We rent cleaning machines to supermarkets, warehouses and hospitals, and customers keep asking for one that does the floor by itself at night. I want a driverless scrubber-dryer: it wets the floor, scrubs it, picks the water up again and goes back to charge. Plan on 200 a year. Our units get shoved into vans, driven along shelving and looked after by someone new every week. Daily cleaning and changing worn floor tools must need no tools, and knocks from walls and pallets mustn't end a hire.

It should clean a strip at least 450 mm wide and 1,200 m² of open floor an hour, and leave no wet stripe in an ordinary turn at the end of a lane. A run is 3.5 hours on one charge, at an average of 650 W, and nobody should have to fetch water during it. It carries 35 L of clean water and holds 28 L of dirty. Keep it on 24 V, like our other machines. It should be charged again within 3 hours.

To get through our doors and into the vans it can be at most 950 mm long, 720 mm wide and 1,200 mm high, and 150 kg with empty tanks. It has to climb a 7° ramp with both tanks full, floor tools up. It works near the public, so it must stop for people and stairs, have a stop button that stays stopped, and meet IEC 63327. If it dies in an aisle, one person has to be able to push it away.

# The design

**Water, weight and the ramp**

I start with the water. At 1 L/min, a 3.5-hour run wets the floor with 210 L, which is more than the machine may weigh. Carrying it all is out, so the dirty water has to be filtered and used again. What is lost is the film left on the floor. If that is a tenth, it comes to 21 L a run. About 6 L more stays below the recycling outlet; 35 L covers both.

My weight list comes to about 141 kg without the harness, and 204 kg with both tanks full. On 7° that needs 204 × 9.81 × sin 7° = 244 N, plus about 30 N of rolling drag. Shared by two 200 mm wheels, it is 13.7 N·m each. A 200 W motor gives 0.64 N·m at 3,000 rpm. Through 30:1, after losses, that is about 17 N·m at 100 rpm, or 1.05 m/s.

One steered drive wheel would need 27 N·m on a single tyre and a steering motor. I choose two driven wheels a little behind the middle and three casters in front. The robot then always turns about a point on the axle's line, which helps the squeegee later.

If all the weight lands on the drive wheels, each carries 1,001 N, 51 mm outside the outer bearing. The 20 mm shaft sees 51 N·m, or 65 MPa. If the tyre also skids sideways with 600 N, 100 mm below the axle, it sees 111 N·m, or 141 MPa, still under the 205 MPa or so that annealed 303 bears. Fatigue at the bearing seat and keyways is still to be worked out. The bearings are 37 mm apart, so the outer 6204 takes 1,001 × 88 / 37 = 2.4 kN when rolling. In the skid it takes 1,001 + 111 / 0.037 = 4.0 kN, under its static rating of about 6.5 kN.

Two anti-tip rollers hang 145 mm behind the axle, 21 mm off the floor. At the foot of a 7° ramp they need 145 × tan 7° = 18 mm. Should the casters lift, the rollers land before the raised squeegee does.

**Scrubbing 500 mm in a short machine**

A single 450 mm disc won't fit between the wheels, so it must lie ahead of them. It would add about 200 mm to an 856 mm machine and break the 950 mm limit. It would also pull the robot sideways. Two 248 mm discs side by side, turning against each other, cover 500 mm and cancel their pull. With 260 N on the pair, friction of 0.4 and a mean radius of 93 mm, each needs 4.8 N·m. A 150 W motor at 15:1 gives 6.5 N·m.

The deck must rise 60 mm and stay level. One 140 mm arm would tilt it by 25° on the way, so it hangs on a parallelogram of two such links. A self-locking 750 N actuator lifts it. Deck and brushes weigh about 131 N and the leverage is worst at the floor, where the rod pulls about 430 N. The actuator lifts by the head of a plunger and pushes down through a spring. The spring therefore sets the brush pressure, and the deck can rise 14 mm over bumps. The squeegee has the same links and actuator, with a softer spring and longer travel: its support wheels can rise 40 mm.

**Keeping the turn dry**

The squeegee swings on an upright pin that crosses the axle's line in the middle of the robot. In a turn of 250 mm radius the outer brush reaches 562 mm from the turn's centre and the rear blade 564 mm. That is only just enough, and only while the blades stay straight against their drag, which I put at 15 N·m.

A rigid arm would hold them, but a shelf upright would bend it. A free arm would trail aside. So a sprung lever rests its notch on a roller at 52 mm radius. The spring pulls 128 N, and 128 × 116 / 60 × tan 55° × 0.052 m = 18 N·m. A shelf upright that meets the tip at a slant pushes it aside with about 55 N, and the lever's ramps bring it back. If the beam catches on something, it slides out of open slots in its yoke. The yoke rocks by 1.5° either way on two spherical bearings, so the blades stay on the floor when one drive wheel stands a little higher.

**Tanks under vacuum**

The fan pulls 12 kPa. On the recovery tank's 410 × 479 mm face that is about 2.4 kN, which would suck the flat walls of a plain box far inward. Two hollow ties join its wide faces, with a rib between them and 6 mm walls. Their creep has yet to be calculated. A lid on the roof would pass the vacuum's pull into the frame. Instead the tank has its own loose cap under the lid, which the vacuum presses on with about 470 N. The floor falls 2.5° to the drain, so a rinse through the 300 × 120 mm mouth runs out by itself. Both tanks are rotation-moulded HDPE, which gives hollow shapes from modest moulds at 200 a year. The process asks for generous radii and leaves loose heights, so rubber fillers bridge tank and roof.

**Making 200 a year**

The frame is laser-cut sheet, 3 and 4 mm, with tabs and slots that locate it for welding, then powder coated. Its lower part is S235. Shelf, tank rails, tank walls, bulkhead and roof are aluminium 5754, which costs more to buy and weld. In steel they would weigh 25.4 kg and bring the robot to about 158 kg; aluminium saves 25.4 × (1 − 2.7 / 7.85) = 16.7 kg. The sheet parts of deck and squeegee are stainless 304. The lift pins, the hubs and the squeegee's small wheels are turned. The large covers are 3 mm vacuum-formed ABS; formed panels stray, so the side panels and rear cover get 1.5 mm seams and 7.5 mm holes at their M5 screws. The pillars and brow need screw bosses inside, so they are injection moulded, and the camera pod with them, though 200 a year is little for those moulds. The bumper is skinned foam over a steel hoop, with a tape switch inside. Motors, gearboxes, actuators, casters, pumps, filters, battery and sensors are bought.

**Power and stopping**

3.5 h at 650 W takes 2,275 Wh. A 25.6 V, 100 Ah lithium iron phosphate battery holds 2,560 Wh. It must be replaced once it has lost 11%. The stop button drops the contactor and trips the motor drivers' safe torque off, and it latches until reset. Laser scanner, bumper tape and six drop sensors cut the torque and close the brakes. Two of the drop sensors look about 540 mm ahead of the casters. Two knobs on the back release the brakes by cable for pushing, and hold the torque off while they are out.

Electrics hang on the wall left of the battery and water parts on the wall right of it. Leads and hoses to the deck leave the frame through strain-relief grips and hang in free loops, so the lift never pulls on a plug.

**Building and looking after it**

The chassis is welded first, then come drive units, casters, deck and squeegee carrier. Wall units, upper frame, front covers, tanks and fan follow. The battery slides in from the rear, and roof, lid, rear cover and side panels close it. Brushes hang on magnets and drop off by hand. The squeegee comes off with two thumb nuts, and its hose pulls off. Ten knurled thumb screws hold the straps of its blades, since socket screws would need a hex key. Over the whole swing their 9 mm heads pass 12 mm from the tyres and about 20 mm from the anti-tip rollers. New blades need the support wheels lower than worn ones, so each wheel has three holes to choose from: its screw turns by a knurled head, and a flat thumb nut locks it. Thumb screws hold the right-hand door over the filters. The battery tray draws out 300 mm.

**Check against the brief**

- Size: met, 856 × 650 × 1,080 mm of 950 × 720 × 1,200 mm. With the squeegee swung fully aside and its support wheels in the rearmost holes it is about 700 mm wide and 900 mm long.
- Mass, 150 kg: to be tested, at about 141 kg before the harness. That leaves 150 − 141 = 9 kg for the harness, which is still to be weighed, and for thicker sheet, should the aluminium shelf sag in a trial with full tanks.
- Strip: to be tested. It is 500 mm overall, but the splay of the bristles has to cover 4 mm between the brushes.
- 1,200 m²/h: to be tested. 0.8 m/s × 0.45 m with overlap gives 1,296 m²/h, which leaves only 7% of the time for turns; slower turns need faster lanes.
- Dry turns: to be tested. On paper the blades cover the track down to 250 mm radius, with 2 mm to spare. The bristles' splay can use that up, so the rear blade must be longer. A plain U-turn into the next lane, 450 mm over, would be 225 mm, so the robot has to swing wider. Tighter turns run with the water off.
- 28 L of dirty water: to be tested. The level switch trips at 28.3 L on paper, and moulded tanks can vary by more, so the switch may have to rise.
- 35 L of clean water: to be tested, since it takes the tank filled right to its neck; shallower ribs would add room.
- No water fetched in a run: to be tested.
- 24 V: met. 650 W and 3.5 h: to be tested, since brush motors and fan at full rating already take 600 W. With two pumps and the computer it is 665 W before the wheels turn, so the fan must run slower.
- Charging: it backs onto its dock by camera and sonar. 100 Ah at 50 A is 2 h plus the slow end; to be tested. At the rear socket's 20 A it is 5 h, over the 3 h allowed; that circuit must be stronger.
- 7° ramp: met on torque, 13.7 of 17 N·m. Grip on a wet ramp is to be tested.
- No tools: met for brushes, filters, tanks, taking off the squeegee, changing its blades and setting its support wheels. Whether the hand-tight screws and nuts stay tight is to be tested. The deck's rubber skirt still needs a tool; its eight screws must become flat thumb screws, since tall heads would hit the caster plate.
- Stop button that stays stopped: met, it latches until the reset.
- Knocks, pushing by one person, stopping for people and stairs, and IEC 63327: to be tested. The stopping distance and the push against the gearboxes' drag come first, on paper.

Some weak spots stay open. The rear blade's thumb screws stand out 9 mm, where a pallet can catch them, so the beam needs a guard there. The brushes stay 75 mm inside the body's side, so a strip along walls is left; whether that will do is for the buyer to answer. Five wheels on a stiff frame mean that one caster may hang on a rough floor, so the outer two need sprung mounts. The centring spring is zinc-coated spring steel in a wet place, and has to become stainless.

design.py (build123d, millimetres) builds the pieces and their assembly, and ends with product, the parts list, where each made piece names the folder of its shop programs. Part 1 of 6:

FILE: design.py
"""Autonomous floor scrubber-dryer. The nose points to -y; scrub deck and squeegee stand raised."""

import math
import re
from functools import cache

from build123d import *


CUT, KEEP = Mode.SUBTRACT, Mode.INTERSECT


def sin(angle):
    return math.sin(math.radians(angle))


def cos(angle):
    return math.cos(math.radians(angle))


def tan(angle):
    return math.tan(math.radians(angle))


def both(half):
    """A symmetric outline from its right half, which runs from the bottom to the top."""
    return half + [(-u, *rest) for u, *rest in half[::-1]]


def pair(*spots):
    """Each spot and its mirror image."""
    return [(side * u, *rest) for u, *rest in spots for side in (1, -1)]


def grid(us, vs):
    return [(u, v) for u in us for v in vs]


def ring(d, count, start=0, at=(0, 0)):
    return [(at[0] + d / 2 * cos(start + 360 * k / count), at[1] + d / 2 * sin(start + 360 * k / count)) for k in range(count)]


def oblong(u, v, width, height, r=0):
    """A rectangle about (u, v), as corners (u, v, radius)."""
    return [(u + a * width / 2, v + b * height / 2, r) for a, b in ((1, -1), (1, 1), (-1, 1), (-1, -1))]


def grown(corners, by):
    """An anticlockwise outline of corners (u, v, radius) with every edge moved outward."""
    out = []
    for a, b, c in zip(corners[-1:] + corners[:-1], corners, corners[1:] + corners[:1]):
        e, f = Vector(b[0] - a[0], b[1] - a[1]).normalized(), Vector(c[0] - b[0], c[1] - b[1]).normalized()
        shift = Vector(e.Y + f.Y, -e.X - f.X) * (by / (1 + e.dot(f)))
        r = b[2] if len(b) > 2 else 0
        out.append((b[0] + shift.X, b[1] + shift.Y, max(r + math.copysign(1, e.cross(f).Z) * by, 0.3) if r else 0))
    return out


# ---------------------------------------------------------------- sizes: the skin
# The plan is a nose arc, two corner arcs and long flank arcs; every cover lies an "inset" inside it.
NOSE_Y, NOSE_R, CORNER_R, NOSE_ANGLE, CORNER_ANGLE = -410, 630, 212, 14, 85
CORNER_X = (NOSE_R - CORNER_R) * sin(NOSE_ANGLE)
CORNER_Y = NOSE_Y + NOSE_R - (NOSE_R - CORNER_R) * cos(NOSE_ANGLE)
FLANK_R = CORNER_R - CORNER_Y / cos(CORNER_ANGLE)
PLAN_ARCS = [  # centre, radius, first and last facing angle
    (0, NOSE_Y + NOSE_R, NOSE_R, 0, NOSE_ANGLE),
    (CORNER_X, CORNER_Y, CORNER_R, NOSE_ANGLE, CORNER_ANGLE),
    (CORNER_X - (FLANK_R - CORNER_R) * sin(CORNER_ANGLE), 0, FLANK_R, CORNER_ANGLE, 90)]
WALL, SEAM_Y, GAP, BOND = 3, 207, 0.5, 0.2  # covers' wall and glue line; front, side and rear covers meet at SEAM_Y
BASE_INSET, HEAD_INSET, FACE_INSET, FLANGE_INSET, ROOF_INSET = 2.5, 40, 46, 50, 78
SKIRT_Z, WAIST_Z, SHOULDER_Z, NECK_Z, EAVES_Z, ROOF_Z = 130, 353, 695, 727, 975, 1003
SHOULDER_INSET = 11
HEAD_ROWS = [(HEAD_INSET, 700), (HEAD_INSET, EAVES_Z), (ROOF_INSET + 19, ROOF_Z + 14)]
FLANK_ROWS = [(BASE_INSET + 0.5, 100), (BASE_INSET, 320), (15, 335), (15, 342), (3, WAIST_Z + 2), (5.5, 520), (SHOULDER_INSET, SHOULDER_Z), (HEAD_INSET, 719), *HEAD_ROWS[1:]]
FIN = both([(95, 722, 12), (70, 790, 12)])  # grip ramp on each flank, in y and z
BACK_Y, REAR_SKIRT_Z = 330, 138  # the flat back, and the rear cover's lower edge, under which the squeegee swings and rocks
PANEL_GAP, PANEL_HOLE = 1.5, 7.5  # formed panels stray, and grow with heat: open seams, and wide holes under flanged screws
SIDE_DOOR = oblong(0, 371, 232, 290, 12)  # in each side panel: filters, strainers and cocks lie behind the right one, fuses and drivers behind the left

SHELL_ROWS = [(2, 320), (5, 500), (SHOULDER_INSET, SHOULDER_Z), (25, 830)]
SHELL_Z, SHELL_TOP, SHELL_SWEEP = 342, 815, 3  # its lower edge rises by SHELL_SWEEP degrees toward the rear
TONGUE_RIM = both([(108, SHOULDER_Z, 44), (73, 798, 24)])
TONGUE_FOOT = both([(116, NECK_Z, 27), (86, 813, 34)])
ARCH = both([(110, 280, 20), (87, 493, 26)])
ARCH_BEVEL, ARCH_DEPTH = 12, 5.5
LAMP_NOTCH = oblong(190, 810, 52, 90, 8)

FASCIA_SHIFT, FASCIA_Z, FASCIA_TOP = 10, 110, 499  # the fascia stands FASCIA_SHIFT behind the shell
FASCIA_ROWS = [(BASE_INSET, 60), (BASE_INSET, 356), (9, 530)]
GROOVE_INSET, GROOVE_Z, GROOVE_RISE = 22, (307, 331), 13
MOUTH_RIM = both([(170, 139, 400), (254, 150, 30), (254, 272, 14), (86, 276, 36), (52, 197, 26)])
MOUTH_FLOOR = both([(170, 165, 400), (216, 170, 10), (216, 260, 8), (96, 262, 26), (59, 190, 32)])
HEADLIGHT_Z, HEADLIGHT_Y, HEADLIGHT_LENS, HEADLIGHT_FLOOR = 312, -392, (90, 29, 6), (122, 50, 9)
HEADLIGHT_SCREWS = pair((50, 18))
EYE_Z, EYE_Y, EYE_D, EYE_FLOOR = 422, -398, 24, (42, 58, 6)
EYE_SCREWS = pair((15, -21))
STRIP, STRIP_Z, STRIP_T = (86, 14), 239, 4
LASER_WINDOW = oblong(0, 167, 34, 56, 6)
POCKET, POCKET_X, POCKET_Z, POCKET_CAMERA_U, POCKET_LAMP_U = (46, 26), 154, 219, 7, -12
LAMP_D, LAMP_L, LONE_LAMP_X = 8, 15, 186  # the left pocket has a second lamp beside it
PINHOLE_D, PINHOLE_ZS, LENS_LINE_X = 5, (269, 343), 6  # over and under the headlight, and the lines in its lens
CHIN_SEAM, SEAM_W = [(217, 148), (235, 117)], 1  # from each corner of the mouth down to the bumper
MARKER_D, MARKER_X, MARKER_Z = 12, 233, 219
MARKER_PINHOLES, MOUTH_SEAM = [(246, 233, 3), (239, 208, 3)], [(213, 182), (213, 244)]  # beside each marker lamp, and at each end of the mouth's floor
FLAP, FLAP_Z = (76, 25), 122.5
HATCH_Z, HATCH_ANGLE, HATCH_T = 228, 69, 1
HATCH = oblong(HATCH_ANGLE, HATCH_Z, 18, 86, 4)
GUARD_NOTCH_X, GUARD_NOTCH_Z, GUARD_SLOPE = 164, 118, 1.7

FACE_RIM = both([(248, 680, 14), (221, 940, 14)])
FACE_OPENING = both([(235, 680, 10), (208, 935, 10)])
FACE_END, FACE_TOP, HEAD_SEAM_X = -268, 950, 138
FACE_LAND, TOP_EDGE_W = 1.2, 3.8  # the frame's bevel ends so far ahead of the face, and the chamfer's top edge at that width, since a feather edge doesn't fill
BAR_W, BAR_T = 6, 6
LONG_BAR, LONG_BAR_Z, LONG_BAR_XS = 96, 822, (183, 197)
SHORT_BAR, SHORT_BAR_Z, SHORT_BAR_X = 52, 844, 10.5
WING_ANGLE = 35  # the pillars are moulded and screwed in this direction
SHUT_OFF = 5  # the lean of faces on which the halves of a mould meet
PANE = [(55, 824, 6), (80, 839, 4), (80, 947, 4), (49, 949, 5)]  # facing angle and z
LENS = [(64, 743, 2), (80, 743, 2), (80, 778, 2), (65, 770, 2)]
GLAZING_T, PANE_GLAZING = 2, [(53.5, 819, 3), (82, 835, 3), (82, 951, 3), (47.5, 953, 3)]  # bonded behind the openings
LENS_ANGLE, LENS_GLAZING = 72, [(82, 738, 3), (82, 783, 3), (62, 783, 3), (62, 738, 3)]
BOSS_Z, BOSS_D, BOSS_PILOT = 962, 10.8, 3.8
BROW_BOSSES, PILLAR_BOSSES = (-100, 30), (-24, 26)  # x; along the wing
CAMERA_X, CAMERA_Z, CAMERA = 122, 933, (84, 25, 24)
CAMERA_NOTCH = oblong(CAMERA_X, CAMERA_Z, 90, 34, 5)
POD_ANGLE, POD_WALL, POD_FLARE = 14, 2.5, 4  # the flare leans its ends by 3 degrees, since the mould's halves shut behind them
POD_ROWS = [(18, 860), (18, 989), (38, 1002.5), (90, 1005.5)]
POD_FRONT = [(33, 917, 8), (36, 962, 14), (102, 978, 4), (102, 1030, 4), (-136, 1030, 4), (-136, 979, 4), (-77, 962, 14), (-72, 917, 8)]
POD_BACK = [(39, 886, 14), (49, 938, 14), (106, 966, 4), (106, 1034, 4), (-139, 1034, 4), (-139, 962, 4), (-94, 932, 14), (-84, 886, 14)]
POD_WINDOW, POD_WINDOW_U = (90, 21), -20
SONAR_ANGLE, SONAR_W, SONAR_LEAD_Z, SONAR_WAY = 70, 26, 732, 6
SONAR_NOTCH = oblong(SONAR_ANGLE, 722, 5.4, 31, 2)  # in the pillar, for the lead
SONAR_SIDE = [(5, 690, 0), (8, 723, 3), (31, 743, 3), (45, 743, 0), (45, 690, 0)]  # inset and z

HOOP = [(308, -25, 0), (308, -396, 200), (-308, -396, 200), (-308, -25, 0)]
HOOP_ROOM = grown([(x, y if r else 0, r) for x, y, r in HOOP[::-1]], 0.1)  # in the foam that is bonded to it
GUARD = [(165, -420, 3), (243, -394, 5), (316, -290, 130), (325, -25, 3), (280, -25, 0), (165, -280, 0)]
GUARD_Z, GUARD_STEP_Z, GUARD_TOP, GUARD_STEP_X = 63, 95, 116, 243
BAR_X, BAR_NOSE_Y, BAR_R = 216, -425, 1100
BAR_ROWS = [(9, 66), (8, 75), (0, 76), (0, 92), (9, 98), (10, 108)]  # set-back and z
DROP_X, DROP_Y, DROP_D, DROP_L = 230, -373, 18, 42
LOOKOUT_DIP, LOOKOUT_ANGLE, LOOKOUT_Z, LOOKOUT_D = 35, 13, 354, 20  # two more drop sensors look out under the shell's edge, at the floor 540 ahead of the casters

LID_SIZE, LID_R, LID_Z, LID_RISE, LID_CROWN_R = (440, 400), 110, 1008, 12, 5500
LID_Y, LID_T, DOME_WALL, GASKET_T, GASKET_W = -5, 2, 2.7, 4.5, 7  # the gaskets are squeezed by a third at most
KNOB_Y, KNOB_D, KNOB_STALK, KNOB_Z = -150, 40, 20, (1030, 1052)
LIDAR_X, LIDAR_Y, LIDAR_D, LIDAR_TOP = 122, -262, 95, 1080

# ---------------------------------------------------------------- sizes: the frame, all
CLEAR = {3: 3.4, 4: 4.5, 5: 5.5, 6: 6.6, 8: 9, 10: 10.5}  # clearance holes
PITCH = {3: 0.5, 4: 0.7, 5: 0.8, 6: 1, 8: 1.25, 10: 1.5}
CLINCH, STUD_D, STUD_L = {4: 5.4, 5: 6.4, 6: 8.7}, 5, 16  # holes for self-clinching nuts, wherever a sheet is thinner than its screw; self-clinching studs
PLATE, SHEET, TAB, TAB_PLAY = 4, 3, 30, 0.25
EDGE_BREAK = 0.3  # on the long cut edges that a hand meets; small pieces are tumbled
LONG_WAY, SHORT_WAY, SIDE_WAY, SHELF_WAY, CORNER_WAY, WAY_R = (56, 210), (70, 44), (120, 56), (44, 120), (56, 64), 16  # grommets; a way is one of these, its middle and its turn
CASTER_PLATE_Z, MAIN_Z, SHELF_Z = 100, 280, 500  # undersides
MAIN_TOP, SHELF_TOP, ROOF_UNDER = MAIN_Z + PLATE, SHELF_Z + SHEET, ROOF_Z - SHEET
TAPE_LEAD, TAPE_WAY_Y, TAPE_W, TAPE_T, TAPE_WRAP = (90, 83), -372, 14, 3.9, 68  # the tape switch runs so many degrees round each corner
HOOP_Z, DECK_BAY = 72, [(270, 0, 0), (-270, 0, 0), (-270, -272, 130), (270, -272, 130)]
AXLE_Y, WHEEL_D, WHEEL_W, HALF_TRACK = 95, 200, 62, 235
SIDE_X, SIDE_TABS = 186, (-220, 220)
TIP_Y, TIP_GAP, TIP_D, TIP_W = 240, 21, 50, 20  # anti-tip rollers; they clear the foot of an 8 degree ramp
TIP_Z = TIP_GAP + TIP_D / 2
SIDE_PLATE = [(-310, 104, 0), (-272, 104, 0), (-272, 145, 12), (10, 145, 20), (45, 50, 30), (170, 50, 100), (TIP_Y - 8, TIP_Z - 14, 10), (TIP_Y + 14, TIP_Z - 14, 10), (TIP_Y + 14, 140, 20), (290, 170, 10), (290, MAIN_Z, 0), (-310, MAIN_Z, 0)]
RIB_YS, RIB_REACH, RIB_FOOT = (AXLE_Y - 51, AXLE_Y + 51), 60, (20, 75)  # ribs brace the side plates against the main plate, either side of each bearing housing
SIDE_WINDOW, SIDE_WAYS = oblong(-165, 212, 190, 70, 20), [(SIDE_WAY, 218, 222, 0)]
GRIP_D, HOSE_GRIPS, LEAD_GRIP_D, LEAD_GRIP = 16, grid((22,), (204, 226)), 25, (-10, 200)  # where hoses and leads leave the frame for the deck; a plug passes the bare hole
MAIN_PLATE = both([(285, -365, 170), (285, 265, 40), (210, 315, 20)])
SHELF = both([(272, -356, 185), (272, 265, 40), (210, 315, 20)])
SIDE_PAD_X, HEAD_PAD_X, FLANGE_HALF, REAR_FLANGE_HALF, FLANGE_DROP = 304, 275, 175, 145, 31
FLANGE_ZS = (264, 484)
SIDE_SCREWS, SIDE_DOOR_SCREWS, DOOR_SCREWS = (pair(*grid([u], FLANGE_ZS)) for u in (150, 75, 120))
HEAD_SCREWS, TOP_SCREWS, HANDLE_SCREWS = pair((120, 900)), pair((28, 979)), pair((85, 977))
MAIN_WAYS = [*[(LONG_WAY, x, -60, 0) for x in (232, -232)], *[(SHORT_WAY, x, -318, 0) for x in (145, -145)], (SHORT_WAY, 232, 205, 90)]
SHELF_WAYS = [*[(SHELF_WAY, x, -120, 0) for x in (240, -240)], (CORNER_WAY, 222, 222, 0), (SHELF_WAY, -240, 140, 0), (SHELF_WAY, 0, -300, 90)]
BAY_X, BAY_Y, BAY_TABS, BAY_FLANGE = 130, (-282, 300), (-150, 150), 32
SHELF_SCREWS = pair((150, -262), (150, 225), (150, 285))
BATTERY_WAYS = [(SHORT_WAY, 246, 385, 0)]
TANK_WALL_X, TANK_WALL_HALF, TANK_WALL_TABS, ROOF_FLANGE_X = 209, 170, (-60, 110), 236
ROOF_SCREWS = pair((226, -100), (226, 100))
ROOF_GAP, ROOF_SEAL_W, ROOF_SEAL_SQUEEZE, ROOF_TAB_HALF = 7, 8, 0.9, 45
BULKHEAD_Y, BULKHEAD_X, BULKHEAD_TOP, WING, BULKHEAD_TABS = -332, 135, 978, 106, (-70, 70)
WING_REACH = (BULKHEAD_X - CORNER_X) * sin(WING_ANGLE) + (CORNER_Y - BULKHEAD_Y) * cos(WING_ANGLE)
BULKHEAD_WAYS = [(SHELF_WAY, 0, 715, 90), (CORNER_WAY, 48, 892, 0)]
BLOCK_W, BLOCK_T, BLOCK_L, BLOCK_HOLE = 40, 10, 66, 55
SHELL_BLOCKS, FASCIA_BLOCKS, TOP_BLOCKS = (-74, -46, 46, 74), (-62, 62), (-12, 12)  # facing angles

# Traction: distances are from the middle of the robot, along the axle
SHAFT_D, SHAFT, COLLAR_D, COLLAR, SHAFT_KEYS = 20, (77, 251), 25, (154, 177), (106, 230)
BEARING_D, BEARING_W, BEARING_RING, BEARING_FLOAT = 47, 14, 28.6, 1  # 6204-2RS; the outboard one locates the shaft, the inboard one floats
BORE_GROOVE, SHAFT_GROOVE = (49.5, 1.85), (19, 1.3)  # diameter and width, for circlips DIN 472 47 and DIN 471 20
HOUSING_D, HOUSING_X, PILOT_D, PILOT_END, HOUSING_PCD = 88, 136, 56, 201, 72
GEARBOX_SIDE, GEARBOX_X, OUTPUT_D, WHEEL_RATIO = 90, 76, 35, 30
MOTOR_D, WHEEL_MOTOR, BRAKE_L, ENCODER_L = 72, 90, 24, 14
HUB = (208, 252)
KEY, KEY_L, KEY_DEPTH, WASHER_D, WASHER_T = 6, 36, 3.5, 32, 4  # DIN 6885 A
LOCK_WASHERS = {6: (10.8, 1.8), 8: (13.5, 2.5)}  # diameter and thickness, under every screw in the end of a shaft
CASTER_D, CASTER_W, CASTER_TRAIL, TWIN_W, TWIN_GAP = 65, 34, 22, 26, 14
CASTERS = [(163, -326, -20), (-163, -326, 20), (0, -335, 0)]  # x, y, swivel
LASER_Y, LASER_EARS = -376, pair((36, -368))

# The two lifts are alike: y runs from the pivots on the frame toward the tower
LIFT, LINK_L, PIVOT_Z = 60, 140, (140, 225)
LINK_ANGLE = math.degrees(math.asin(LIFT / 2 / LINK_L))
REACH = LINK_L * cos(LINK_ANGLE)
LINK_HALF, LINK_WEB, LINK_END, CHEEK_X = 42.5, 17, 13, 44
PIN_D, PIN_HEAD, PIN_GROOVE, BUSH_D, BUSH_L, EYE_W, EYE_BORE = 10, 15, 8, 12, 5, 16, 14
TOWER_Z, TOWER_Y, CHEEK_L, DECK_MOUNT = 125, REACH + 10, 70, (25, 10)
FOOT_TOP = TOWER_Z + DECK_MOUNT[1] + PLATE
# Each actuator lifts its tower by the head of a plunger, and pushes it down through a spring: the plunger slides in a trunnion on the tower.
TRUNNION_Y, TRUNNION_Z, TRUNNION_D, TRUNNION_FLATS, TRUNNION_WAIST = REACH + 50, PIVOT_Z[0] + LIFT / 2 + 8, 20, 16, 28
ACTUATOR_L = math.hypot(TRUNNION_Y, TRUNNION_Z - PIVOT_Z[1])
ACTUATOR_ANGLE = math.degrees(math.atan2(TRUNNION_Z - PIVOT_Z[1], TRUNNION_Y))
PLUNGER_L, SEAT_D, SEAT_T, SEAT_SPIGOT = 70, 26, 3, 17
DECK_TRAVEL, SQUEEGEE_TRAVEL = 12, 20  # of the plungers; at work the deck can rise by 14, and the support wheels by 40, of which the foot of an 8 degree ramp takes 33
ROD_END, LIFT_SPRING_L = ACTUATOR_L + TRUNNION_FLATS / 2 - PLUNGER_L, PLUNGER_L - TRUNNION_FLATS - 2 * SEAT_T
DECK_SPRING, SQUEEGEE_SPRING = (26, 4, 5.5, 52), (23, 2.5, 6.5, 59)  # diameter, wire, coils, free length; with the weights, 260 N on the brushes and 100 N on the squeegee
FLOOR_STROKE = math.hypot(TRUNNION_Y, TRUNNION_Z - LIFT - PIVOT_Z[1]) - ACTUATOR_L  # here new brushes and blades touch the floor
WORK_STROKE, STROKE = 30, 32  # at work the springs are pressed in by about 6; the rest is for wear
DECK_PIVOT_Y, SQUEEGEE_PIVOT_Y = -290, AXLE_Y + TOWER_Y

# Scrub deck
BRUSH_X, BRUSH_Y, BRUSH_D, BRISTLE_L, BRUSH_BACK, BRUSH_RATIO = 126, -130, 248, 26, 18, 15
DECK_R, DECK_Z, RIM_T, RIM_Z, SKIRT_T, SKIRT_WRAP, STRAP_T, STRAP_H = 130, TOWER_Z - SHEET, 4, 98, 2, 150, 1.5, 16
SKIRT_SCREW_Z, SKIRT_SCREW_ANGLES, SKIRT_SCREW_XS = 109, (45, 90, 135), (-80, 80)
BRUSH_FLANGE, BRUSH_MOTOR_SCREWS, BRUSH_PILOT, BRUSH_SHAFT, BRUSH_KEY = 90, grid((-36, 36), (-36, 36)), 50, 15, 5
BRUSH_TOP = LIFT + BRISTLE_L + BRUSH_BACK
HUB_NOSE, HUB_CONE, HUB_WELL = -17, 14, 14  # a coned nose finds the brush's bore 15 ahead of the drive pins; the screw lies in its well
BRUSH_HUB = [(HUB_WELL + 1, HUB_NOSE), (30 - HUB_CONE * tan(30), HUB_NOSE), (30, HUB_NOSE + HUB_CONE), (30, 8), (50, 8), (50, 18), (18, 18), (18, 23), (17, 24), (8.5, 24)]  # radius and height
BRUSH_HUB_Z, BRUSH_PCD = BRUSH_TOP - 8, 82
DRIVE_PINS, DRIVE_PIN, MAGNETS, MAGNET = ring(BRUSH_PCD, 3), (8, 20), ring(BRUSH_PCD, 3, 60), (12, 3)  # pins turn the brush and magnets hold it up
NOZZLES = pair((BRUSH_X, BRUSH_Y + 66))
DECK_MOUNTS = grid((-26, 26), (BRUSH_Y - 26, BRUSH_Y + 26))  # the deck tilts with the floor on four rubber mounts

# Squeegee, about its swing pin
SWING, SWING_PIN, SWING_HUB, SWING_FLANGE, SWING_SCREWS, ARM_T, STOP_R, STOP_D, STOP_L = 30, 20, 42, (66, 6), ring(56, 4, 45), 8, 52, 16, 50
SWING_BEARING_D, SWING_BEARING_W, SWING_RING, SWING_SHOULDER = 32, 7, 23.8, 23.5  # 6804-2RS
BLADE_H, BLADE_T, BEAM_WALL, BEAM_WALL_H = 42, 3, 4, 26
BEAM_Z = LIFT + BLADE_H
BEAM_TOP = BEAM_Z + SHEET
# The yoke carries the beam, and rocks on the arm about two spherical bearings, so the blades lie level whatever the wheels stand on.
# Each bearing is clamped between two nuts on a bolt: those of the front one set the blades' pitch, by 2 degrees either way.
YOKE_GAP, YOKE_PIVOTS, ROLL, ROLL_STOP_X = 9, [(0, 118), (0, 218)], 1.5, 32
BALL_BORE, BALL_D, BALL_W, RACE_D, RACE_W, THIN_NUT = 10, 16, 9, 19, 6, 5  # GE10C to ISO 12240-1; ISO 4035 M10
ARM_TOP, ROLL_Z, ROLL_STOPS = BEAM_TOP - YOKE_GAP, BEAM_TOP + ARM_T / 2, pair((ROLL_STOP_X, YOKE_PIVOTS[1][1]))
ARM_Z = ARM_TOP - ARM_T
REAR_ARC, FRONT_ARC = (0, 322, 67.5), (-55, 337, 59)  # centre's y, radius of the blade's seat, half angle
BLADE_SCREW_Z, BLADE_SCREWS, BLADE_NOTCHES = BEAM_Z - 13, (-0.9, -0.45, 0, 0.45, 0.9), (-0.68, -0.22, 0.22, 0.68)  # parts of the half angle
PORT_Y, HOSE_BORE, PORT_L = 302, 38, 45
STUDS = pair((66, 287))  # bolts that clamp by their heads; the beam's thread only keeps them captive
BREAK_AWAY, HEEL, SLIP_WASHER = 9, 33, (12, 1.6)  # behind the studs: where the slots open, and where the yoke ends
GUARD_WHEELS, GUARD_WHEEL_D, GUARD_WHEEL_W = pair((287, 180)), 50, 12
LUG_X, LUG_Y, LUG_TAB, SUPPORT_D, BLADE_BEND = 253, 182, 16, 50, 6  # the support wheels let the blades bend over by so much
SUPPORT_Z = LIFT + BLADE_BEND + SUPPORT_D / 2
SUPPORT_HOLES = [(238, SUPPORT_Z), (249, SUPPORT_Z + 2), (260, SUPPORT_Z - 2)]  # for new blades, worn blades and rough floors; the thumb nuts clear the rear strap
# A sprung lever holds the squeegee straight with 18 N m, against 15 N m of drag in a turn: its notch lies on a roller on the stop pin.
ROLLER_D, NOTCH_ANGLE, LEVER_Z, LEVER_BORE, LEVER_PIN_L, LEVER_LIFT = 22, 55, 116, 14, 16, 12
ROLLER_L, ROLLER_BUSH_D, ROLLER_BUSH_L = FOOT_TOP - ARM_T - ARM_TOP - 0.6, 18, 20  # a PTFE-lined bush to ISO 3547 is pressed in flush with the roller's top, and its bore is sized last
LEVER_PIVOT, LEVER_HOOK, HOOK_REACH, FOOT_POST, POST_D = (60, -STOP_R), (-56, -STOP_R), 9, (-56, 72), 8
CENTRING_SPRING = (20, 3, 24.25, 109.5)  # diameter, wire, coils, free length between the wire's middles in its crossed hooks: 128 N as fitted; wire to EN 10270-1 DH, coated with zinc flake
POST_NECK, HOOK_HOLE = 5, 6  # one hook lies round the post's neck; the other bears on the rims of the lever's hole, with its crest in the hole's middle
SPRING_Y, SPRING_Z = FOOT_POST[1] + (POST_NECK + CENTRING_SPRING[1]) / 2, LEVER_Z + ARM_T / 2
SPRING_L = SPRING_Y - LEVER_HOOK[1]

# Tanks and what hangs on them
TANK_X, TANK_TOP, TANK_R, TANK_FLOOR_R, TANK_WALL, NECK_TOP, NECK_R = 205, 985, 30, 10, 5, 992, 8  # the necks end under the roof, so a tank may come out 5 taller or shorter
CLEAN_Y, RECOVERY_Y, TANK_RIBS, TANK_FEET, FOOT_D = (-250, -43), (-38, 180), (640, 725, 810), (-70, 70), 70  # 35 L to the neck, and 28 L to the level switch
RIB_R, RIB_DEPTH = 40, 14
# The recovery tank bears the fan's 12 kPa: hollow ties join its two wide faces, and its own cap shuts it, so that the vacuum pulls on nothing else.
RECOVERY_WALL, RECOVERY_R, RECOVERY_NECK_Y = 6, 22, sum(RECOVERY_Y) / 2
TIE_ZS, TIE_D, TIE_WAIST, TIE_BLEND, WAIST_RIB_DEPTH = (660, 800), 60, 48, 12, 8
DRAIN_X, VALLEY_Z, VALLEY_HALF, FLOOR_FALL = 112, 506, 20, 2.5  # its floor falls from both sides to a channel, which runs out as the drain's stub
STUB_D, STUB_L, STUB_ROOT, STUB_WASTE = 44, 26, 6, 8  # the stub is moulded shut, and its end is cut off
DRAIN_Z = VALLEY_Z + STUB_D / 2 + 1
TANK_RAILS, TANK_RAIL_TABS = (-172, 172), (0, 140)
CLEAN_NECK, RECOVERY_NECK, NECK_RIM = oblong(0, sum(CLEAN_Y) / 2, 110, 110, 54), oblong(0, RECOVERY_NECK_Y, 330, 150, 34), 15
CLEAN_MOUTH, RECOVERY_MOUTH = (oblong(0, (neck[0][1] + neck[1][1]) / 2, 2 * (neck[0][0] - NECK_RIM), neck[1][1] - neck[0][1] - 2 * NECK_RIM, neck[0][2] - NECK_RIM) for neck in (CLEAN_NECK, RECOVERY_NECK))
SPOUT_Z, SPOUT_WALL, SPOUT_SQUEEZE, FILLER_BODY, FILLER_FLANGE, FILLER_TOP = 974, 3, 0.5, 5, 9, ROOF_Z + 2  # rubber fillers keep spills from running in under the roof; sizes outward of the mouth
RIM_TOP, RIM_SEAT, RIM_WEB, RIM_WEB_T, RIM_SPOUT = NECK_TOP + 2.5, 18, 34, 1.5, 12  # the recovery filler lies on its tank's rim, and a thin web, which bends with the tank's height, joins it to the roof
CAP_SEAL, CAP_EDGE, CAP_T, CAP_GRIP, CAP_LUG_X = (4, 13), 14.5, 1.5, (130, 16, 11), 100  # the edges of gasket and cap, outward of the mouth; the grip's length, width and height
LID_WINDOW = oblong(0, RECOVERY_NECK_Y, 200, 80, 30)  # for the grip
CAP_Z = RIM_TOP + GASKET_T - 1.2
PORT_Z, SUCTION_X, SPIGOT_OUT, SPIGOT_IN = 934, -112, 36, 30
BIG_PORTS = [(SUCTION_X, PORT_Z), (0, PORT_Z)]
CLEAN_BARBS, RETURN_BARB, RECOVERY_BARB, BARB_D = [(-160, 526), (-110, 526)], (-160, 940), (-160, 590), 12  # outlet and drain; the filtered return; the recycling draw
CLEAN_LEVEL, RECOVERY_LEVEL, LEVEL_D = (120, 560), (70, 884), 16
BASKET, BASKET_Z, BASKET_LIPS, LIP_Z, LIP_REACH = (64, 94, 80), 870, (44, 24), NECK_TOP + 1, 62.5  # the lips differ, and lie in pockets of the filler
COCK_AT, EXHAUST_X, EXHAUST_Z, EXHAUST_WAY, DIFFUSER = (-278, 112), -222, (215, 580), 50, (58, 70)
FAN_Y, FAN_D, FAN_FEET, FAN_MOUNT, FAN_Z = 251, 128, grid((-62, 62), (-45, 45)), 15, (590, 640)
HOSE_Y, HOSE_CLIP_Z, HOSE_SPIGOT = 396, 800, (-58, 182)  # suction and drain spigots reach out through the rear cover
BATTERY_FOOT, BATTERY_PLINTH, RAIL_PLAY = 5.5, 10, 3  # the play takes up what welding and coating leave; two bolts hold the tray down
BATTERY, BATTERY_Y, BATTERY_EARS, TRAY_HALF, TRAY_Y, TRAY_SCREWS = (250, 420, 180), -50, grid((-90, 90), (-270, 170)), 126, (-282, 312), pair((100, 280))
TRAY_WAIST, TRAY_STOPS, RAIL_X, RAIL_Y, RAIL_Z = 116, pair((123, 303)), 110, (-250, 275), MAIN_TOP + SHEET + RAIL_PLAY  # the tray draws out 300 under two rails, until its shoulders meet two bolts
HINGE_X, HINGE_Y, HINGE_Z, HINGE_W, HINGE_T, HINGE_HOLES = 110, 224, 1011, 50, 4, (-16, 16)
LEAF_SCREWS, HINGE_SCREWS = ([(x + dx, HINGE_Y + dy) for x in (HINGE_X, -HINGE_X) for dx in HINGE_HOLES] for dy in (-18, 22))
LIDAR_SCREWS = ring(64, 3, 90, (LIDAR_X, LIDAR_Y))

# The flat back; stop, key and reset take Ø22.3 holes to IEC 60947-5-1
DOOR, DOOR_Z = (290, 246, 10), 374
SCREEN, SCREEN_Z, SCREEN_SCREWS = (176, 124), 880, grid((-80, 80), (-54, 54))
BUTTONS, DOCK_X, DOCK_Z, DOCK_SCREWS = [(-52, 770), (2, 770), (48, 770)], 0, 690, (-36, 36)
CHARGE_SOCKET, RELEASE_KNOBS, REAR_EYE_Z, REAR_SONARS, REAR_LOOKOUTS, REAR_SONAR_D = (68, 655), pair((68, 210)), 655, pair((200, 302)), pair((234, 200)), 18  # the drop sensors look past the suction hose at any swing
PANEL_SWITCHES = [*BUTTONS, CHARGE_SOCKET, *RELEASE_KNOBS]
REAR_WINDOWS = [oblong(0, 377, 262, 190, 6), oblong(0, SCREEN_Z, 146, 96, 6), oblong(DOCK_X, DOCK_Z, 48, 22, 6)]
REAR_HOLES = [*[(x, z, PANEL_HOLE) for x, z in DOOR_SCREWS + TOP_SCREWS + HANDLE_SCREWS], *[(x, z, 22.3) for x, z in PANEL_SWITCHES], (SUCTION_X, PORT_Z, 50), (DRAIN_X, DRAIN_Z, 48),
              *[(x, SCREEN_Z + z, CLEAR[4]) for x, z in SCREEN_SCREWS], *[(DOCK_X + x, DOCK_Z, CLEAR[4]) for x in DOCK_SCREWS], (DRAIN_X, HOSE_CLIP_Z, CLEAR[4]),
              (0, REAR_EYE_Z, 16.1), *[(x, z, REAR_SONAR_D + 0.1) for x, z in REAR_SONARS], *[(x, z, LOOKOUT_D) for x, z in REAR_LOOKOUTS]]

# Units on the bay walls, the left tank wall and the bulkhead: middle (u, z), and the screws about it
EAR_T, STANDOFF = 3, 10
DRY_UNITS = {"Wheel driver": ((70, 437), grid((-62, 62), (-26, 26))), "Brush driver": ((70, 340), grid((-62, 62), (-26, 26))),
             "Contactor": ((178, 437), grid((0,), (-36, 36))), "Main fuse": ((178, 338), grid((0,), (-42, 42))),
             "Safety relay": ((-224, 437), grid((-50, 50), (0,))), "Converter": ((-228, 338), grid((0,), (-38, 38))), "Fuse block": ((-95, 330), grid((-62, 62), (0,))),
             "Speed monitor": ((254, 460), grid((-34, 34), (0,)))}
PUMP_SCREWS, FILTER_SCREWS, VALVE_SCREWS, STRAINER_SCREWS = grid((0,), (-38, 38)), grid((-50, 50), (16,)), grid((0,), (-30, 30)), grid((-33, 33), (0,))
WET_UNITS = {"Dosing pump": ((-225, 446), PUMP_SCREWS), "Recycling pump": ((242, 340), PUMP_SCREWS), "Coarse filter": ((62, 460), FILTER_SCREWS), "Fine filter": ((-62, 460), FILTER_SCREWS),
             "Clean strainer": ((-150, 385), STRAINER_SCREWS), "Recycling strainer": ((150, 385), STRAINER_SCREWS), "Solenoid valve": ((-240, 335), VALVE_SCREWS)}
CONTROL_AT, CONTROL_BOARD, CONTROL_HOLES = (-95, 432), (140, 90), grid((-64, 64), (-39, 39))
CONTROL_PLUGS = {"supply": (-61, 17), "power": (-48, -37), "deck lift": (-24, -38), "squeegee lift": (0, -38), "CAN": (22, -38), "recovery level": (38, -38), "fan": (52, -38),
                 "lamps": (-50, 38), "light bars": (-30, 38), "dosing pump": (-10, 38), "valve": (10, 38), "recycling pump": (30, 38), "clean level": (50, 38)}
COMPUTER_Z, COMPUTER_SCREWS = 640, grid((-88, 88), (-45, 45))
LIGHT_BOARD_W, LONG_BOARD, SHORT_BOARD, LIGHT_HOLE_IN, LONG_BOARD_U = 36, 128, 84, 6, -8
LEAD_D, LIGHT_PLUG = 10, (11, 9)  # the plug from the board's middle line and lower edge
CAMERA_SCREWS = (CAMERA_X - 34, CAMERA_X - 4)
LAMP_BLOCK_Y, BAR_BLOCK, TERMINAL_SCREWS = -322, (-50, 790), grid((-40, 40), (0,))  # terminal blocks on the main plate and behind the bulkhead
IMU_AT, IMU_SCREWS = (240, AXLE_Y), (-20, 20)
BOARD_T = 1.6


# ---------------------------------------------------------------- outlines and plain bodies
def front(y):
    """The plane at y, seen from the front: u is x, v is z, and it extrudes toward the nose."""
    return Plane.XZ.offset(-y)


def side(x):
    """The plane at x: u is y, v is z, and it extrudes toward +x."""
    return Plane.YZ.offset(x)


def level(z):
    return Plane.XY.offset(z)


def radial(angle, reach, hand=1):
    """The upright plane that faces angle, reach from the corner's centre: u runs toward +x, v is z."""
    out = Vector(hand * sin(angle), -cos(angle))
    return Plane(Vector(hand * CORNER_X, CORNER_Y) + out * reach, x_dir=(cos(angle), hand * sin(angle), 0), z_dir=out)


def block(x, y, z):
    """A box between pairs of coordinates."""
    return Solid.make_box(*(abs(b - a) for a, b in (x, y, z)), Plane((min(x), min(y), min(z))))


def rod(d, start, end, d_end=None):
    """A cylinder or cone between two points."""
    way = Vector(end) - Vector(start)
    plane = Plane(start, z_dir=way)
    return Solid.make_cone(d / 2, d_end / 2, way.length, plane) if d_end is not None else Solid.make_cylinder(d / 2, way.length, plane)


def post(d, z0, z1, x=0, y=0):
    return rod(d, (x, y, z0), (x, y, z1))


def edges_of(corners):
    """The lines and arcs of an outline, in order."""
    turns = []
    for a, b, c in zip(corners[-1:] + corners[:-1], corners, corners[1:] + corners[:1]):
        p, r = Vector(b[0], b[1]), b[2] if len(b) > 2 else 0
        e, f = (p - Vector(a[0], a[1])).normalized(), (Vector(c[0], c[1]) - p).normalized()
        half = e.get_angle(f) / 2
        turns.append((p - e * r * tan(half), p + (f - e).normalized() * r * (1 / cos(half) - 1), p + f * r * tan(half)) if r else (p, None, p))
    edges = []
    for (start, middle, end), (following, _, _) in zip(turns, turns[1:] + turns[:1]):
        edges += [Edge.make_three_point_arc(start, middle, end)] if middle is not None else []
        edges += [Edge.make_line(end, following)] if (end - following).length > 1e-6 else []
    return edges


def outline(corners, by=0):
    """The face inside an outline, looking along +z."""
    face = Face(Wire(edges_of(grown(corners, by) if by else corners)))
    return face if face.normal_at().Z > 0 else -face


def stadium(u, v, width, height):
    return oblong(u, v, width, height, min(width, height) / 2)


def tapered(*sections):
    """A ruled body through (plane, outline) sections."""
    return Solid.make_loft([plane * Wire(edges_of(corners)) for plane, corners in sections], ruled=True)


def creases(body, angle):
    """The edges at which the surface turns by more than angle."""
    normals = {}
    for face in body.faces():
        for edge in face.edges():
            normals.setdefault(edge, []).append(face.normal_at(edge @ 0.5))
    return [edge for edge, sides in normals.items() if sides[0].get_angle(sides[-1]) > angle]


# ---------------------------------------------------------------- the skin's surfaces
def on_plan(angle, inset, z=0):
    """The point of the skin that faces angle away from the nose."""
    cx, cy, r, _, _ = next(arc for arc in PLAN_ARCS if abs(angle) <= arc[4])
    return Vector(math.copysign(cx + (r - inset) * sin(abs(angle)), angle), cy - (r - inset) * cos(angle), z)


def girth(angle):
    """The length of the plan from the nose to where it faces angle."""
    return math.copysign(sum(r * math.radians(min(max(abs(angle), a), b) - a) for _, _, r, a, b in PLAN_ARCS), angle)


def facing(length):
    _, _, r, first, _ = next(arc for arc in PLAN_ARCS if abs(length) <= girth(arc[4]))
    return math.copysign(first + math.degrees((abs(length) - girth(first)) / r), length)


def facing_at(x, inset):
    cx, _, r, _, _ = next(arc for arc in PLAN_ARCS if abs(x) <= on_plan(arc[4], inset).X)
    return math.copysign(math.degrees(math.asin((abs(x) - cx) / (r - inset))), x)


def wrapped(corners, inset):
    """An outline seen from the front, laid round the skin as (girth, z, radius)."""
    return [(girth(facing_at(x, inset)), z, r) for x, z, r in corners]


def plan(inset, z=0):
    def spot(angle, sx, sy):
        return sx * on_plan(angle, inset).X, sy * on_plan(angle, inset).Y, z
    n, c, m = NOSE_ANGLE, CORNER_ANGLE, 45
    arcs = [[(n, -k, k), (0, k, k), (n, k, k), (m, k, k), (c, k, k), (90, k, k), (c, k, -k), (m, k, -k), (n, k, -k)] for k in (1, -1)]
    return Wire([Edge.make_three_point_arc(*(spot(*s) for s in half[k:k + 3])) for half in arcs for k in (0, 2, 4, 6)])


def hull(rows, wall=0, smooth=False):
    """The body through rows of (inset, z); with wall, the room inside it."""
    profile = grown([(-400, rows[0][1]), *[(-inset, z) for inset, z in rows], (-400, rows[-1][1])], -wall)[1:-1]
    return Solid.make_loft([plan(-u, z) for u, z, _ in profile], ruled=not smooth)


def softened(rows, by=3):
    """The same rows, with a small facet on each crease."""
    out = rows[:1]
    for a, b, c in zip(rows, rows[1:], rows[2:]):
        e, f = (Vector(b) - Vector(a)).normalized(), (Vector(c) - Vector(b)).normalized()
        out += [tuple(Vector(b) + step)[:2] for step in (-e * by, f * by)] if e.get_angle(f) > 20 else [b]
    return out + rows[-1:]


def column(inset):
    return hull([(inset, 20), (inset, 1060)])


def inset_at(rows, z):
    (a, z0), (b, z1) = next((step for step in zip(rows, rows[1:]) if z <= step[1][1]), rows[-2:])
    return a + (b - a) * (z - z0) / (z1 - z0)


def bevelled(rim, rows, floor, floor_inset, wall=0, ease=2.5, past=4):
    """The body that sinks a pocket into the skin: from rim, on the surface of rows, down to floor, both in (girth, z).
    Its rim is eased by a small facet; with wall, it sinks the inside of the same pocket."""
    counts = [max(4, int(edge.length / 20) + 2) for edge in edges_of(rim)]

    def spots(corners):
        return [edge @ (k / n) for edge, n in zip(edges_of(corners), counts) for k in range(n)]

    def along(loop, k):
        return (loop[(k + 1) % len(loop)] - loop[k]).normalized() + (loop[k] - loop[k - 1]).normalized()

    top, eased = ([on_plan(facing(p.X), inset_at(rows, p.Y), p.Y) for p in spots(grown(rim, by))] for by in (0, ease))
    low = [on_plan(facing(p.X), floor_inset(p.Y) if callable(floor_inset) else floor_inset, p.Y) for p in spots(floor)]
    loops = [[], [], []]
    for k, (a, e, b) in enumerate(zip(top, eased, low)):
        down = (b - a).normalized()
        knee = a + down * ease
        facet, slope, foot = along(top, k).cross(e - knee).normalized(), along(top, k).cross(-down).normalized(), along(low, k).cross(-down).normalized()
        loops[0].append(e + (e - knee).normalized() * 6 + facet * wall)
        loops[1].append(knee + (facet + slope) * (wall / (1 + facet.dot(slope))))
        loops[2].append(b + down * past + foot * wall)
    loops = [[Vector(p.X * 1.15, -480, p.Z) for p in loops[0]], *loops, [Vector(p.X * 0.6, -60, p.Z) for p in loops[-1]]]
    starts = [sum(counts[:k]) for k in range(len(counts))]
    wires = [Wire([Edge.make_spline((loop + loop[:1])[k:k + n + 1], parameters=[float(j) for j in range(n + 1)]) for k, n in zip(starts, counts)]) for loop in loops]
    return Solid.make_loft(wires, ruled=True)


def recess(y, corners, wall=0, flare=38, reach=30):
    """The body that sinks a flat-floored dish at y into the nose."""
    def edge(ahead):
        return grown(corners, ahead * tan(flare) + wall / cos(flare))
    return tapered((front(y + wall), edge(-wall)), (front(y - reach), edge(reach)))


# ---------------------------------------------------------------- covers
def over_the_top(edge, top):
    """Closes an edge that runs round the nose, as (girth, z, radius) from right to left, above itself."""
    return edge[::-1] + [(edge[0][0], top, 20), (edge[-1][0], top, 20)]


def shoulder_edge(tongue, inset):
    half = wrapped(tongue, inset)[:2]
    return both([(girth(86.5), half[0][1], 20), *half])


@cache
def shell_form(wall=0):
    """The front shell before trimming: body, shoulder, tongue, the flange behind the face, and the arch's bevel."""
    shoulder = bevelled(over_the_top(shoulder_edge(TONGUE_RIM, 15), 900), SHELL_ROWS, over_the_top(shoulder_edge(TONGUE_FOOT, FLANGE_INSET), 890), FLANGE_INSET, wall)
    arch = bevelled(grown(ARCH, ARCH_BEVEL), SHELL_ROWS, ARCH, lambda z: inset_at(SHELL_ROWS, z) + ARCH_DEPTH, wall, past=14)
    return hull(SHELL_ROWS, wall, smooth=True) - (shoulder - column(FLANGE_INSET + wall)) - (arch - column(12 + wall))


def rising(z, angle):
    """The plane that passes through z at the nose and rises toward the rear."""
    return Plane((0, NOSE_Y, z), x_dir=(1, 0, 0), z_dir=(0, -sin(angle), cos(angle)))


def sonar_ways():
    """The holes for the shoulder sonars' leads, from outside to inside."""
    return [[on_plan(hand * SONAR_ANGLE, FLANGE_INSET + depth, SONAR_LEAD_Z) for depth in (-1, WALL + 1)] for hand in (1, -1)]


@cache
def make_front_shell():
    with BuildPart() as part:
        add(shell_form())
        add(shell_form(WALL), mode=CUT)
        add(block((-340, 340), (-430, -SEAM_Y), (SHELL_Z - 1, SHELL_TOP)), mode=KEEP)
        split(bisect_by=rising(SHELL_Z, SHELL_SWEEP))
        with BuildSketch(front(-280)):
            add(outline(ARCH))
            add(outline(LAMP_NOTCH))  # room for the light bars
            add(outline(LAMP_NOTCH).mirror(Plane.YZ))
        extrude(amount=150, mode=CUT)
        add([rod(SONAR_WAY, *ends) for ends in sonar_ways()], mode=CUT)
    return part.part


def groove_edge(z, by):
    arch = grown(ARCH, by)
    foot = arch[0][0] + (arch[1][0] - arch[0][0]) * (z - arch[0][1]) / (arch[1][1] - arch[0][1])
    return both([(girth(86.5), z + GROOVE_RISE, 20), (foot, z, 27 - by), arch[1]])


@cache
def fascia_form(wall=0, relief=0):
    """The fascia before trimming: band and arch, the waist groove's back, the mouth with its chin, and two dishes. The tool is relieved on their slopes."""
    groove = bevelled(over_the_top(groove_edge(GROOVE_Z[0], -2), 600), FASCIA_ROWS, over_the_top(groove_edge(GROOVE_Z[1], 13), 590), GROOVE_INSET, wall + relief)
    mouth = bevelled(wrapped(MOUTH_RIM, BASE_INSET), FASCIA_ROWS, wrapped(MOUTH_FLOOR, HEAD_INSET), HEAD_INSET, wall + relief, ease=3, past=7)
    dishes = [recess(y, grown(oblong(0, z, *floor), relief), wall) for y, z, floor in ((HEADLIGHT_Y, HEADLIGHT_Z, HEADLIGHT_FLOOR), (EYE_Y, EYE_Z, EYE_FLOOR))]
    return hull(FASCIA_ROWS, wall) - (groove - column(GROOVE_INSET + wall)) - (mouth - column(HEAD_INSET + wall)) - dishes

def fascia_windows():
    """The openings that are routed from the front."""
    return [oblong(0, HEADLIGHT_Z, *HEADLIGHT_LENS), stadium(0, EYE_Z, EYE_D, EYE_D + 2), stadium(0, STRIP_Z, *STRIP), LASER_WINDOW,
            oblong(0, FLAP_Z - 5, FLAP[0], FLAP[1] + 10, 4), *[stadium(x, z, *POCKET) for x, z in pair((POCKET_X, POCKET_Z))]]


def fascia_holes():
    lookouts = [(on_plan(hand * LOOKOUT_ANGLE, GROOVE_INSET).X, LOOKOUT_Z, LOOKOUT_D) for hand in (1, -1)]
    return [*[(x, HEADLIGHT_Z + z, CLEAR[3]) for x, z in HEADLIGHT_SCREWS], *[(x, EYE_Z + z, CLEAR[3]) for x, z in EYE_SCREWS], *[(0, z, PINHOLE_D) for z in PINHOLE_ZS],
            (LONE_LAMP_X, POCKET_Z, LAMP_D + 0.1), *pair((MARKER_X, MARKER_Z, MARKER_D), *MARKER_PINHOLES), *lookouts]


def fascia_seams():
    """The ends of the seams of chin and mouth, a little under the skin."""
    return [[on_plan(facing_at(hand * x, inset), inset + 0.3, z) for x, z in ends] for ends, inset in ((CHIN_SEAM, BASE_INSET), (MOUTH_SEAM, HEAD_INSET)) for hand in (1, -1)]


def seam(start, end):
    """A round-bottomed groove that is open toward the nose."""
    aside = (end - start).cross(Vector(0, 1)).normalized() * SEAM_W / 2
    return rod(SEAM_W, start, end) + Solid.extrude(Face(Wire.make_polygon([start - aside, start + aside, end + aside, end - aside])), (0, -4, 0))


@cache
def make_fascia():
    with BuildPart() as part:
        add(fascia_form())
        add(fascia_form(WALL), mode=CUT)
        add(block((-340, 340), (-430, -SEAM_Y - FASCIA_SHIFT), (FASCIA_Z, FASCIA_TOP)), mode=KEEP)
        with BuildSketch(front(-300)):
            add([outline(window) for window in fascia_windows()])
            for x, z, d in fascia_holes():
                with Locations((x, z)):
                    Circle(d / 2)
        extrude(amount=130, mode=CUT)
        add([seam(*ends) for ends in fascia_seams()], mode=CUT)
        for hand in (1, -1):  # it steps up over the bumper's corners
            extrude(rising(GUARD_NOTCH_Z, GUARD_SLOPE) * outline(oblong(hand * (GUARD_NOTCH_X + 100), 100, 200, 300)), amount=-30, mode=CUT)
    return part.part


@cache
def flank_form(wall=0):
    """The outside of side panels and rear cover; the back is flat."""
    return hull(softened(FLANK_ROWS), wall) & block((-400, 400), (-450, BACK_Y - wall), (0, 1100))


def side_pads():
    return [(y, z, SIDE_PAD_X) for y, z in SIDE_SCREWS] + [(y, z, HEAD_PAD_X) for y, z in HEAD_SCREWS]


def door_pads():
    return [(y, z, SIDE_PAD_X) for y, z in SIDE_DOOR_SCREWS]


def dimples(pads, wall):
    return [rod(16 + 0.63 * wall, (x - wall, y, z), (x + 20, y, z), 74 + 3.53 * wall) for y, z, x in pads]


@cache
def side_form(wall=0):
    crest = on_plan(90, HEAD_INSET).X
    ramp = Plane((crest + 9 - wall, 0, FIN[0][1]), x_dir=(0, 1, 0), z_dir=(cos(7), 0, sin(7)))
    fin = [(y, z - FIN[0][1], r) for y, z, r in grown(FIN, 14)]
    grip = tapered((ramp, grown(fin, -0.3 * wall - 12)), (ramp.offset(-16), grown(fin, 12 - 0.3 * wall)))
    return flank_form(wall) + grip - dimples(side_pads(), wall)


@cache
def make_side_panel():
    with BuildPart() as part:
        add(side_form())
        add(side_form(WALL), mode=CUT)
        add(block((150, 340), (PANEL_GAP - SEAM_Y, SEAM_Y - PANEL_GAP), (SKIRT_Z, ROOF_Z)), mode=KEEP)
        extrude(side(280) * outline(SIDE_DOOR), amount=60, mode=CUT)
        add([rod(PANEL_HOLE, (x - 5, y, z), (x + 5, y, z)) for y, z, x in side_pads()], mode=CUT)
    return part.part


@cache
def door_form(wall=0):
    return flank_form(wall) - dimples(door_pads(), wall)


@cache
def make_side_door():
    with BuildPart() as part:
        add(door_form())
        add(door_form(WALL), mode=CUT)
        extrude(side(280) * outline(SIDE_DOOR, -PANEL_GAP), amount=60, mode=KEEP)
        add([rod(PANEL_HOLE, (x - 5, y, z), (x + 5, y, z)) for y, z, x in door_pads()], mode=CUT)
    return part.part


@cache
def make_rear_cover():
    with BuildPart() as part:
        add(flank_form())
        add(flank_form(WALL), mode=CUT)
        add(block((-340, 340), (SEAM_Y, 400), (REAR_SKIRT_Z, ROOF_Z)), mode=KEEP)
        with BuildSketch(front(BACK_Y + 1)):
            add([outline(window) for window in REAR_WINDOWS])
            for x, z, d in REAR_HOLES:
                with Locations((x, z)):
                    Circle(d / 2)
        extrude(amount=WALL + 2, mode=CUT)
    return part.part


def face_windows():
    bars = [stadium(x, z, BAR_W, LONG_BAR) for x, z in pair(*[(x, LONG_BAR_Z) for x in LONG_BAR_XS])]
    return bars + [stadium(x, z, BAR_W, SHORT_BAR) for x, z in pair((SHORT_BAR_X, SHORT_BAR_Z))]


def face_notches():
    """Round the tongue, and behind the brow pod."""
    (x0, z0, r0), (x1, z1, r1) = TONGUE_FOOT[:2]
    tongue = grown(both([(x0 + 40, z0 - 30, 0), (x0 + 40, z0, 0), (x0, z0, r0), (x1, z1, r1)]), GAP)
    return [tongue, oblong(CAMERA_X, FACE_TOP, 90, 68, 5)]


@cache
def make_visor():
    with BuildPart() as part:
        add(column(FACE_INSET))
        add(column(FACE_INSET + WALL), mode=CUT)
        add(block((-340, 340), (-430, FACE_END), (NECK_Z + 2 * GAP, FACE_TOP)), mode=KEEP)
        with BuildSketch(front(-250)):
            add([outline(window) for window in face_windows() + face_notches()])
        extrude(amount=150, mode=CUT)
    return part.part


def light_bar(length):
    with BuildPart() as part:
        with BuildSketch():
            SlotOverall(length - 0.1, BAR_W - 0.1, rotation=90)
        extrude(amount=BAR_T)
    return part.part


def make_long_light_bar():
    return light_bar(LONG_BAR)


def make_short_light_bar():
    return light_bar(SHORT_BAR)


@cache
def head_form(wall=0):
    """The head's front, with the bevelled frame of the face and its land; with wall, the room inside, which is rounded under the eaves."""
    opening, body = wrapped(FACE_OPENING, FACE_INSET), hull(HEAD_ROWS, wall)
    cuts = [bevelled(wrapped(FACE_RIM, HEAD_INSET), HEAD_ROWS[:2], opening, FACE_INSET - FACE_LAND, wall, ease=1.5, past=8)]
    if wall > 0:
        body = body.fillet(wall / 2, [edge for edge in body.edges() if abs(edge.center().Z - EAVES_Z) < wall])
    elif wall == 0:
        cuts.append(bevelled(grown(opening, 1.2), HEAD_ROWS[:2], grown(opening, 0.2), FACE_INSET, ease=0.5, past=3))
    for cut in cuts:
        body -= cut - column(FACE_INSET + 1 + wall)
    return body


@cache
def head_skin():
    """Pillars and brow as one skin, which stands on the shoulder and ends on the face."""
    shoulder = hull([(HEAD_INSET - 5, 690), (HEAD_INSET - 5, 715.5), (FLANGE_INSET, NECK_Z + 2 * GAP), (FLANGE_INSET + 5, NECK_Z + 5)])
    skin = (head_form() & block((-340, 340), (-430, -SEAM_Y), (705, ROOF_Z))) - head_form(WALL)
    return skin - hull([(FACE_INSET - BOND, 600), (FACE_INSET - BOND, FACE_TOP + 2)]) - shoulder - column(ROOF_INSET + TOP_EDGE_W)


def pillar_window(corners, draft=1, start=100):
    """The drafted opening, in the mould's direction, for a window given as (facing angle, z, radius)."""
    seen = [((CORNER_R - HEAD_INSET) * sin(angle - WING_ANGLE), z, r) for angle, z, r in corners]
    return tapered((radial(WING_ANGLE, start), seen), (radial(WING_ANGLE, 180), grown(seen, (180 - start) * tan(draft))))


def pillar_windows():
    """Pane, lens, and the notch behind the shoulder pod, below which the mould's halves shut on each other."""
    return [pillar_window(PANE), pillar_window(LENS), pillar_window(SONAR_NOTCH, SHUT_OFF, 125)]


def boss(plane, u, length):
    """A drafted screw boss that stands on plane, and its pilot hole."""
    foot, tip = plane.from_local_coords((u, BOSS_Z, 0)), plane.from_local_coords((u, BOSS_Z, length))
    return rod(BOSS_D - 1, foot, tip, BOSS_D) & hull(HEAD_ROWS, 1), rod(BOSS_PILOT, foot, tip, BOSS_PILOT - 0.6) & hull(HEAD_ROWS, WALL)


def camera_notch():
    return tapered((front(-300), grown(CAMERA_NOTCH, 1)), (front(-400), grown(CAMERA_NOTCH, -1)))


def pillar(notched):
    with BuildPart() as part:
        add(head_skin())
        add(block((HEAD_SEAM_X + GAP, 340), (-430, 0), (700, 1010)), mode=KEEP)
        add(pillar_windows(), mode=CUT)
        split(bisect_by=Plane(radial(WING_ANGLE, CORNER_R - ROOF_INSET).location * Pos(0, ROOF_Z) * Rot(89.3, 0, 0)))  # draft on the top edge
        for u in PILLAR_BOSSES:
            stem, pilot = boss(radial(WING_ANGLE, WING_REACH), u, 36)
            add(stem)
            add(pilot, mode=CUT)
        if notched:  # for the depth camera
            add(tapered((radial(WING_ANGLE, 120), oblong(-75, CAMERA_Z, 96, 36, 5)), (radial(WING_ANGLE, 180), oblong(-75, CAMERA_Z, 93, 33, 5))), mode=CUT)
    return part.part


@cache
def make_left_pillar():
    return pillar(notched=True)


@cache
def make_right_pillar():
    return mirrored(pillar(notched=False))


def mirrored(shape):
    with BuildPart() as part:
        add(shape)
        mirror(about=Plane.YZ, mode=Mode.REPLACE)
    return part.part
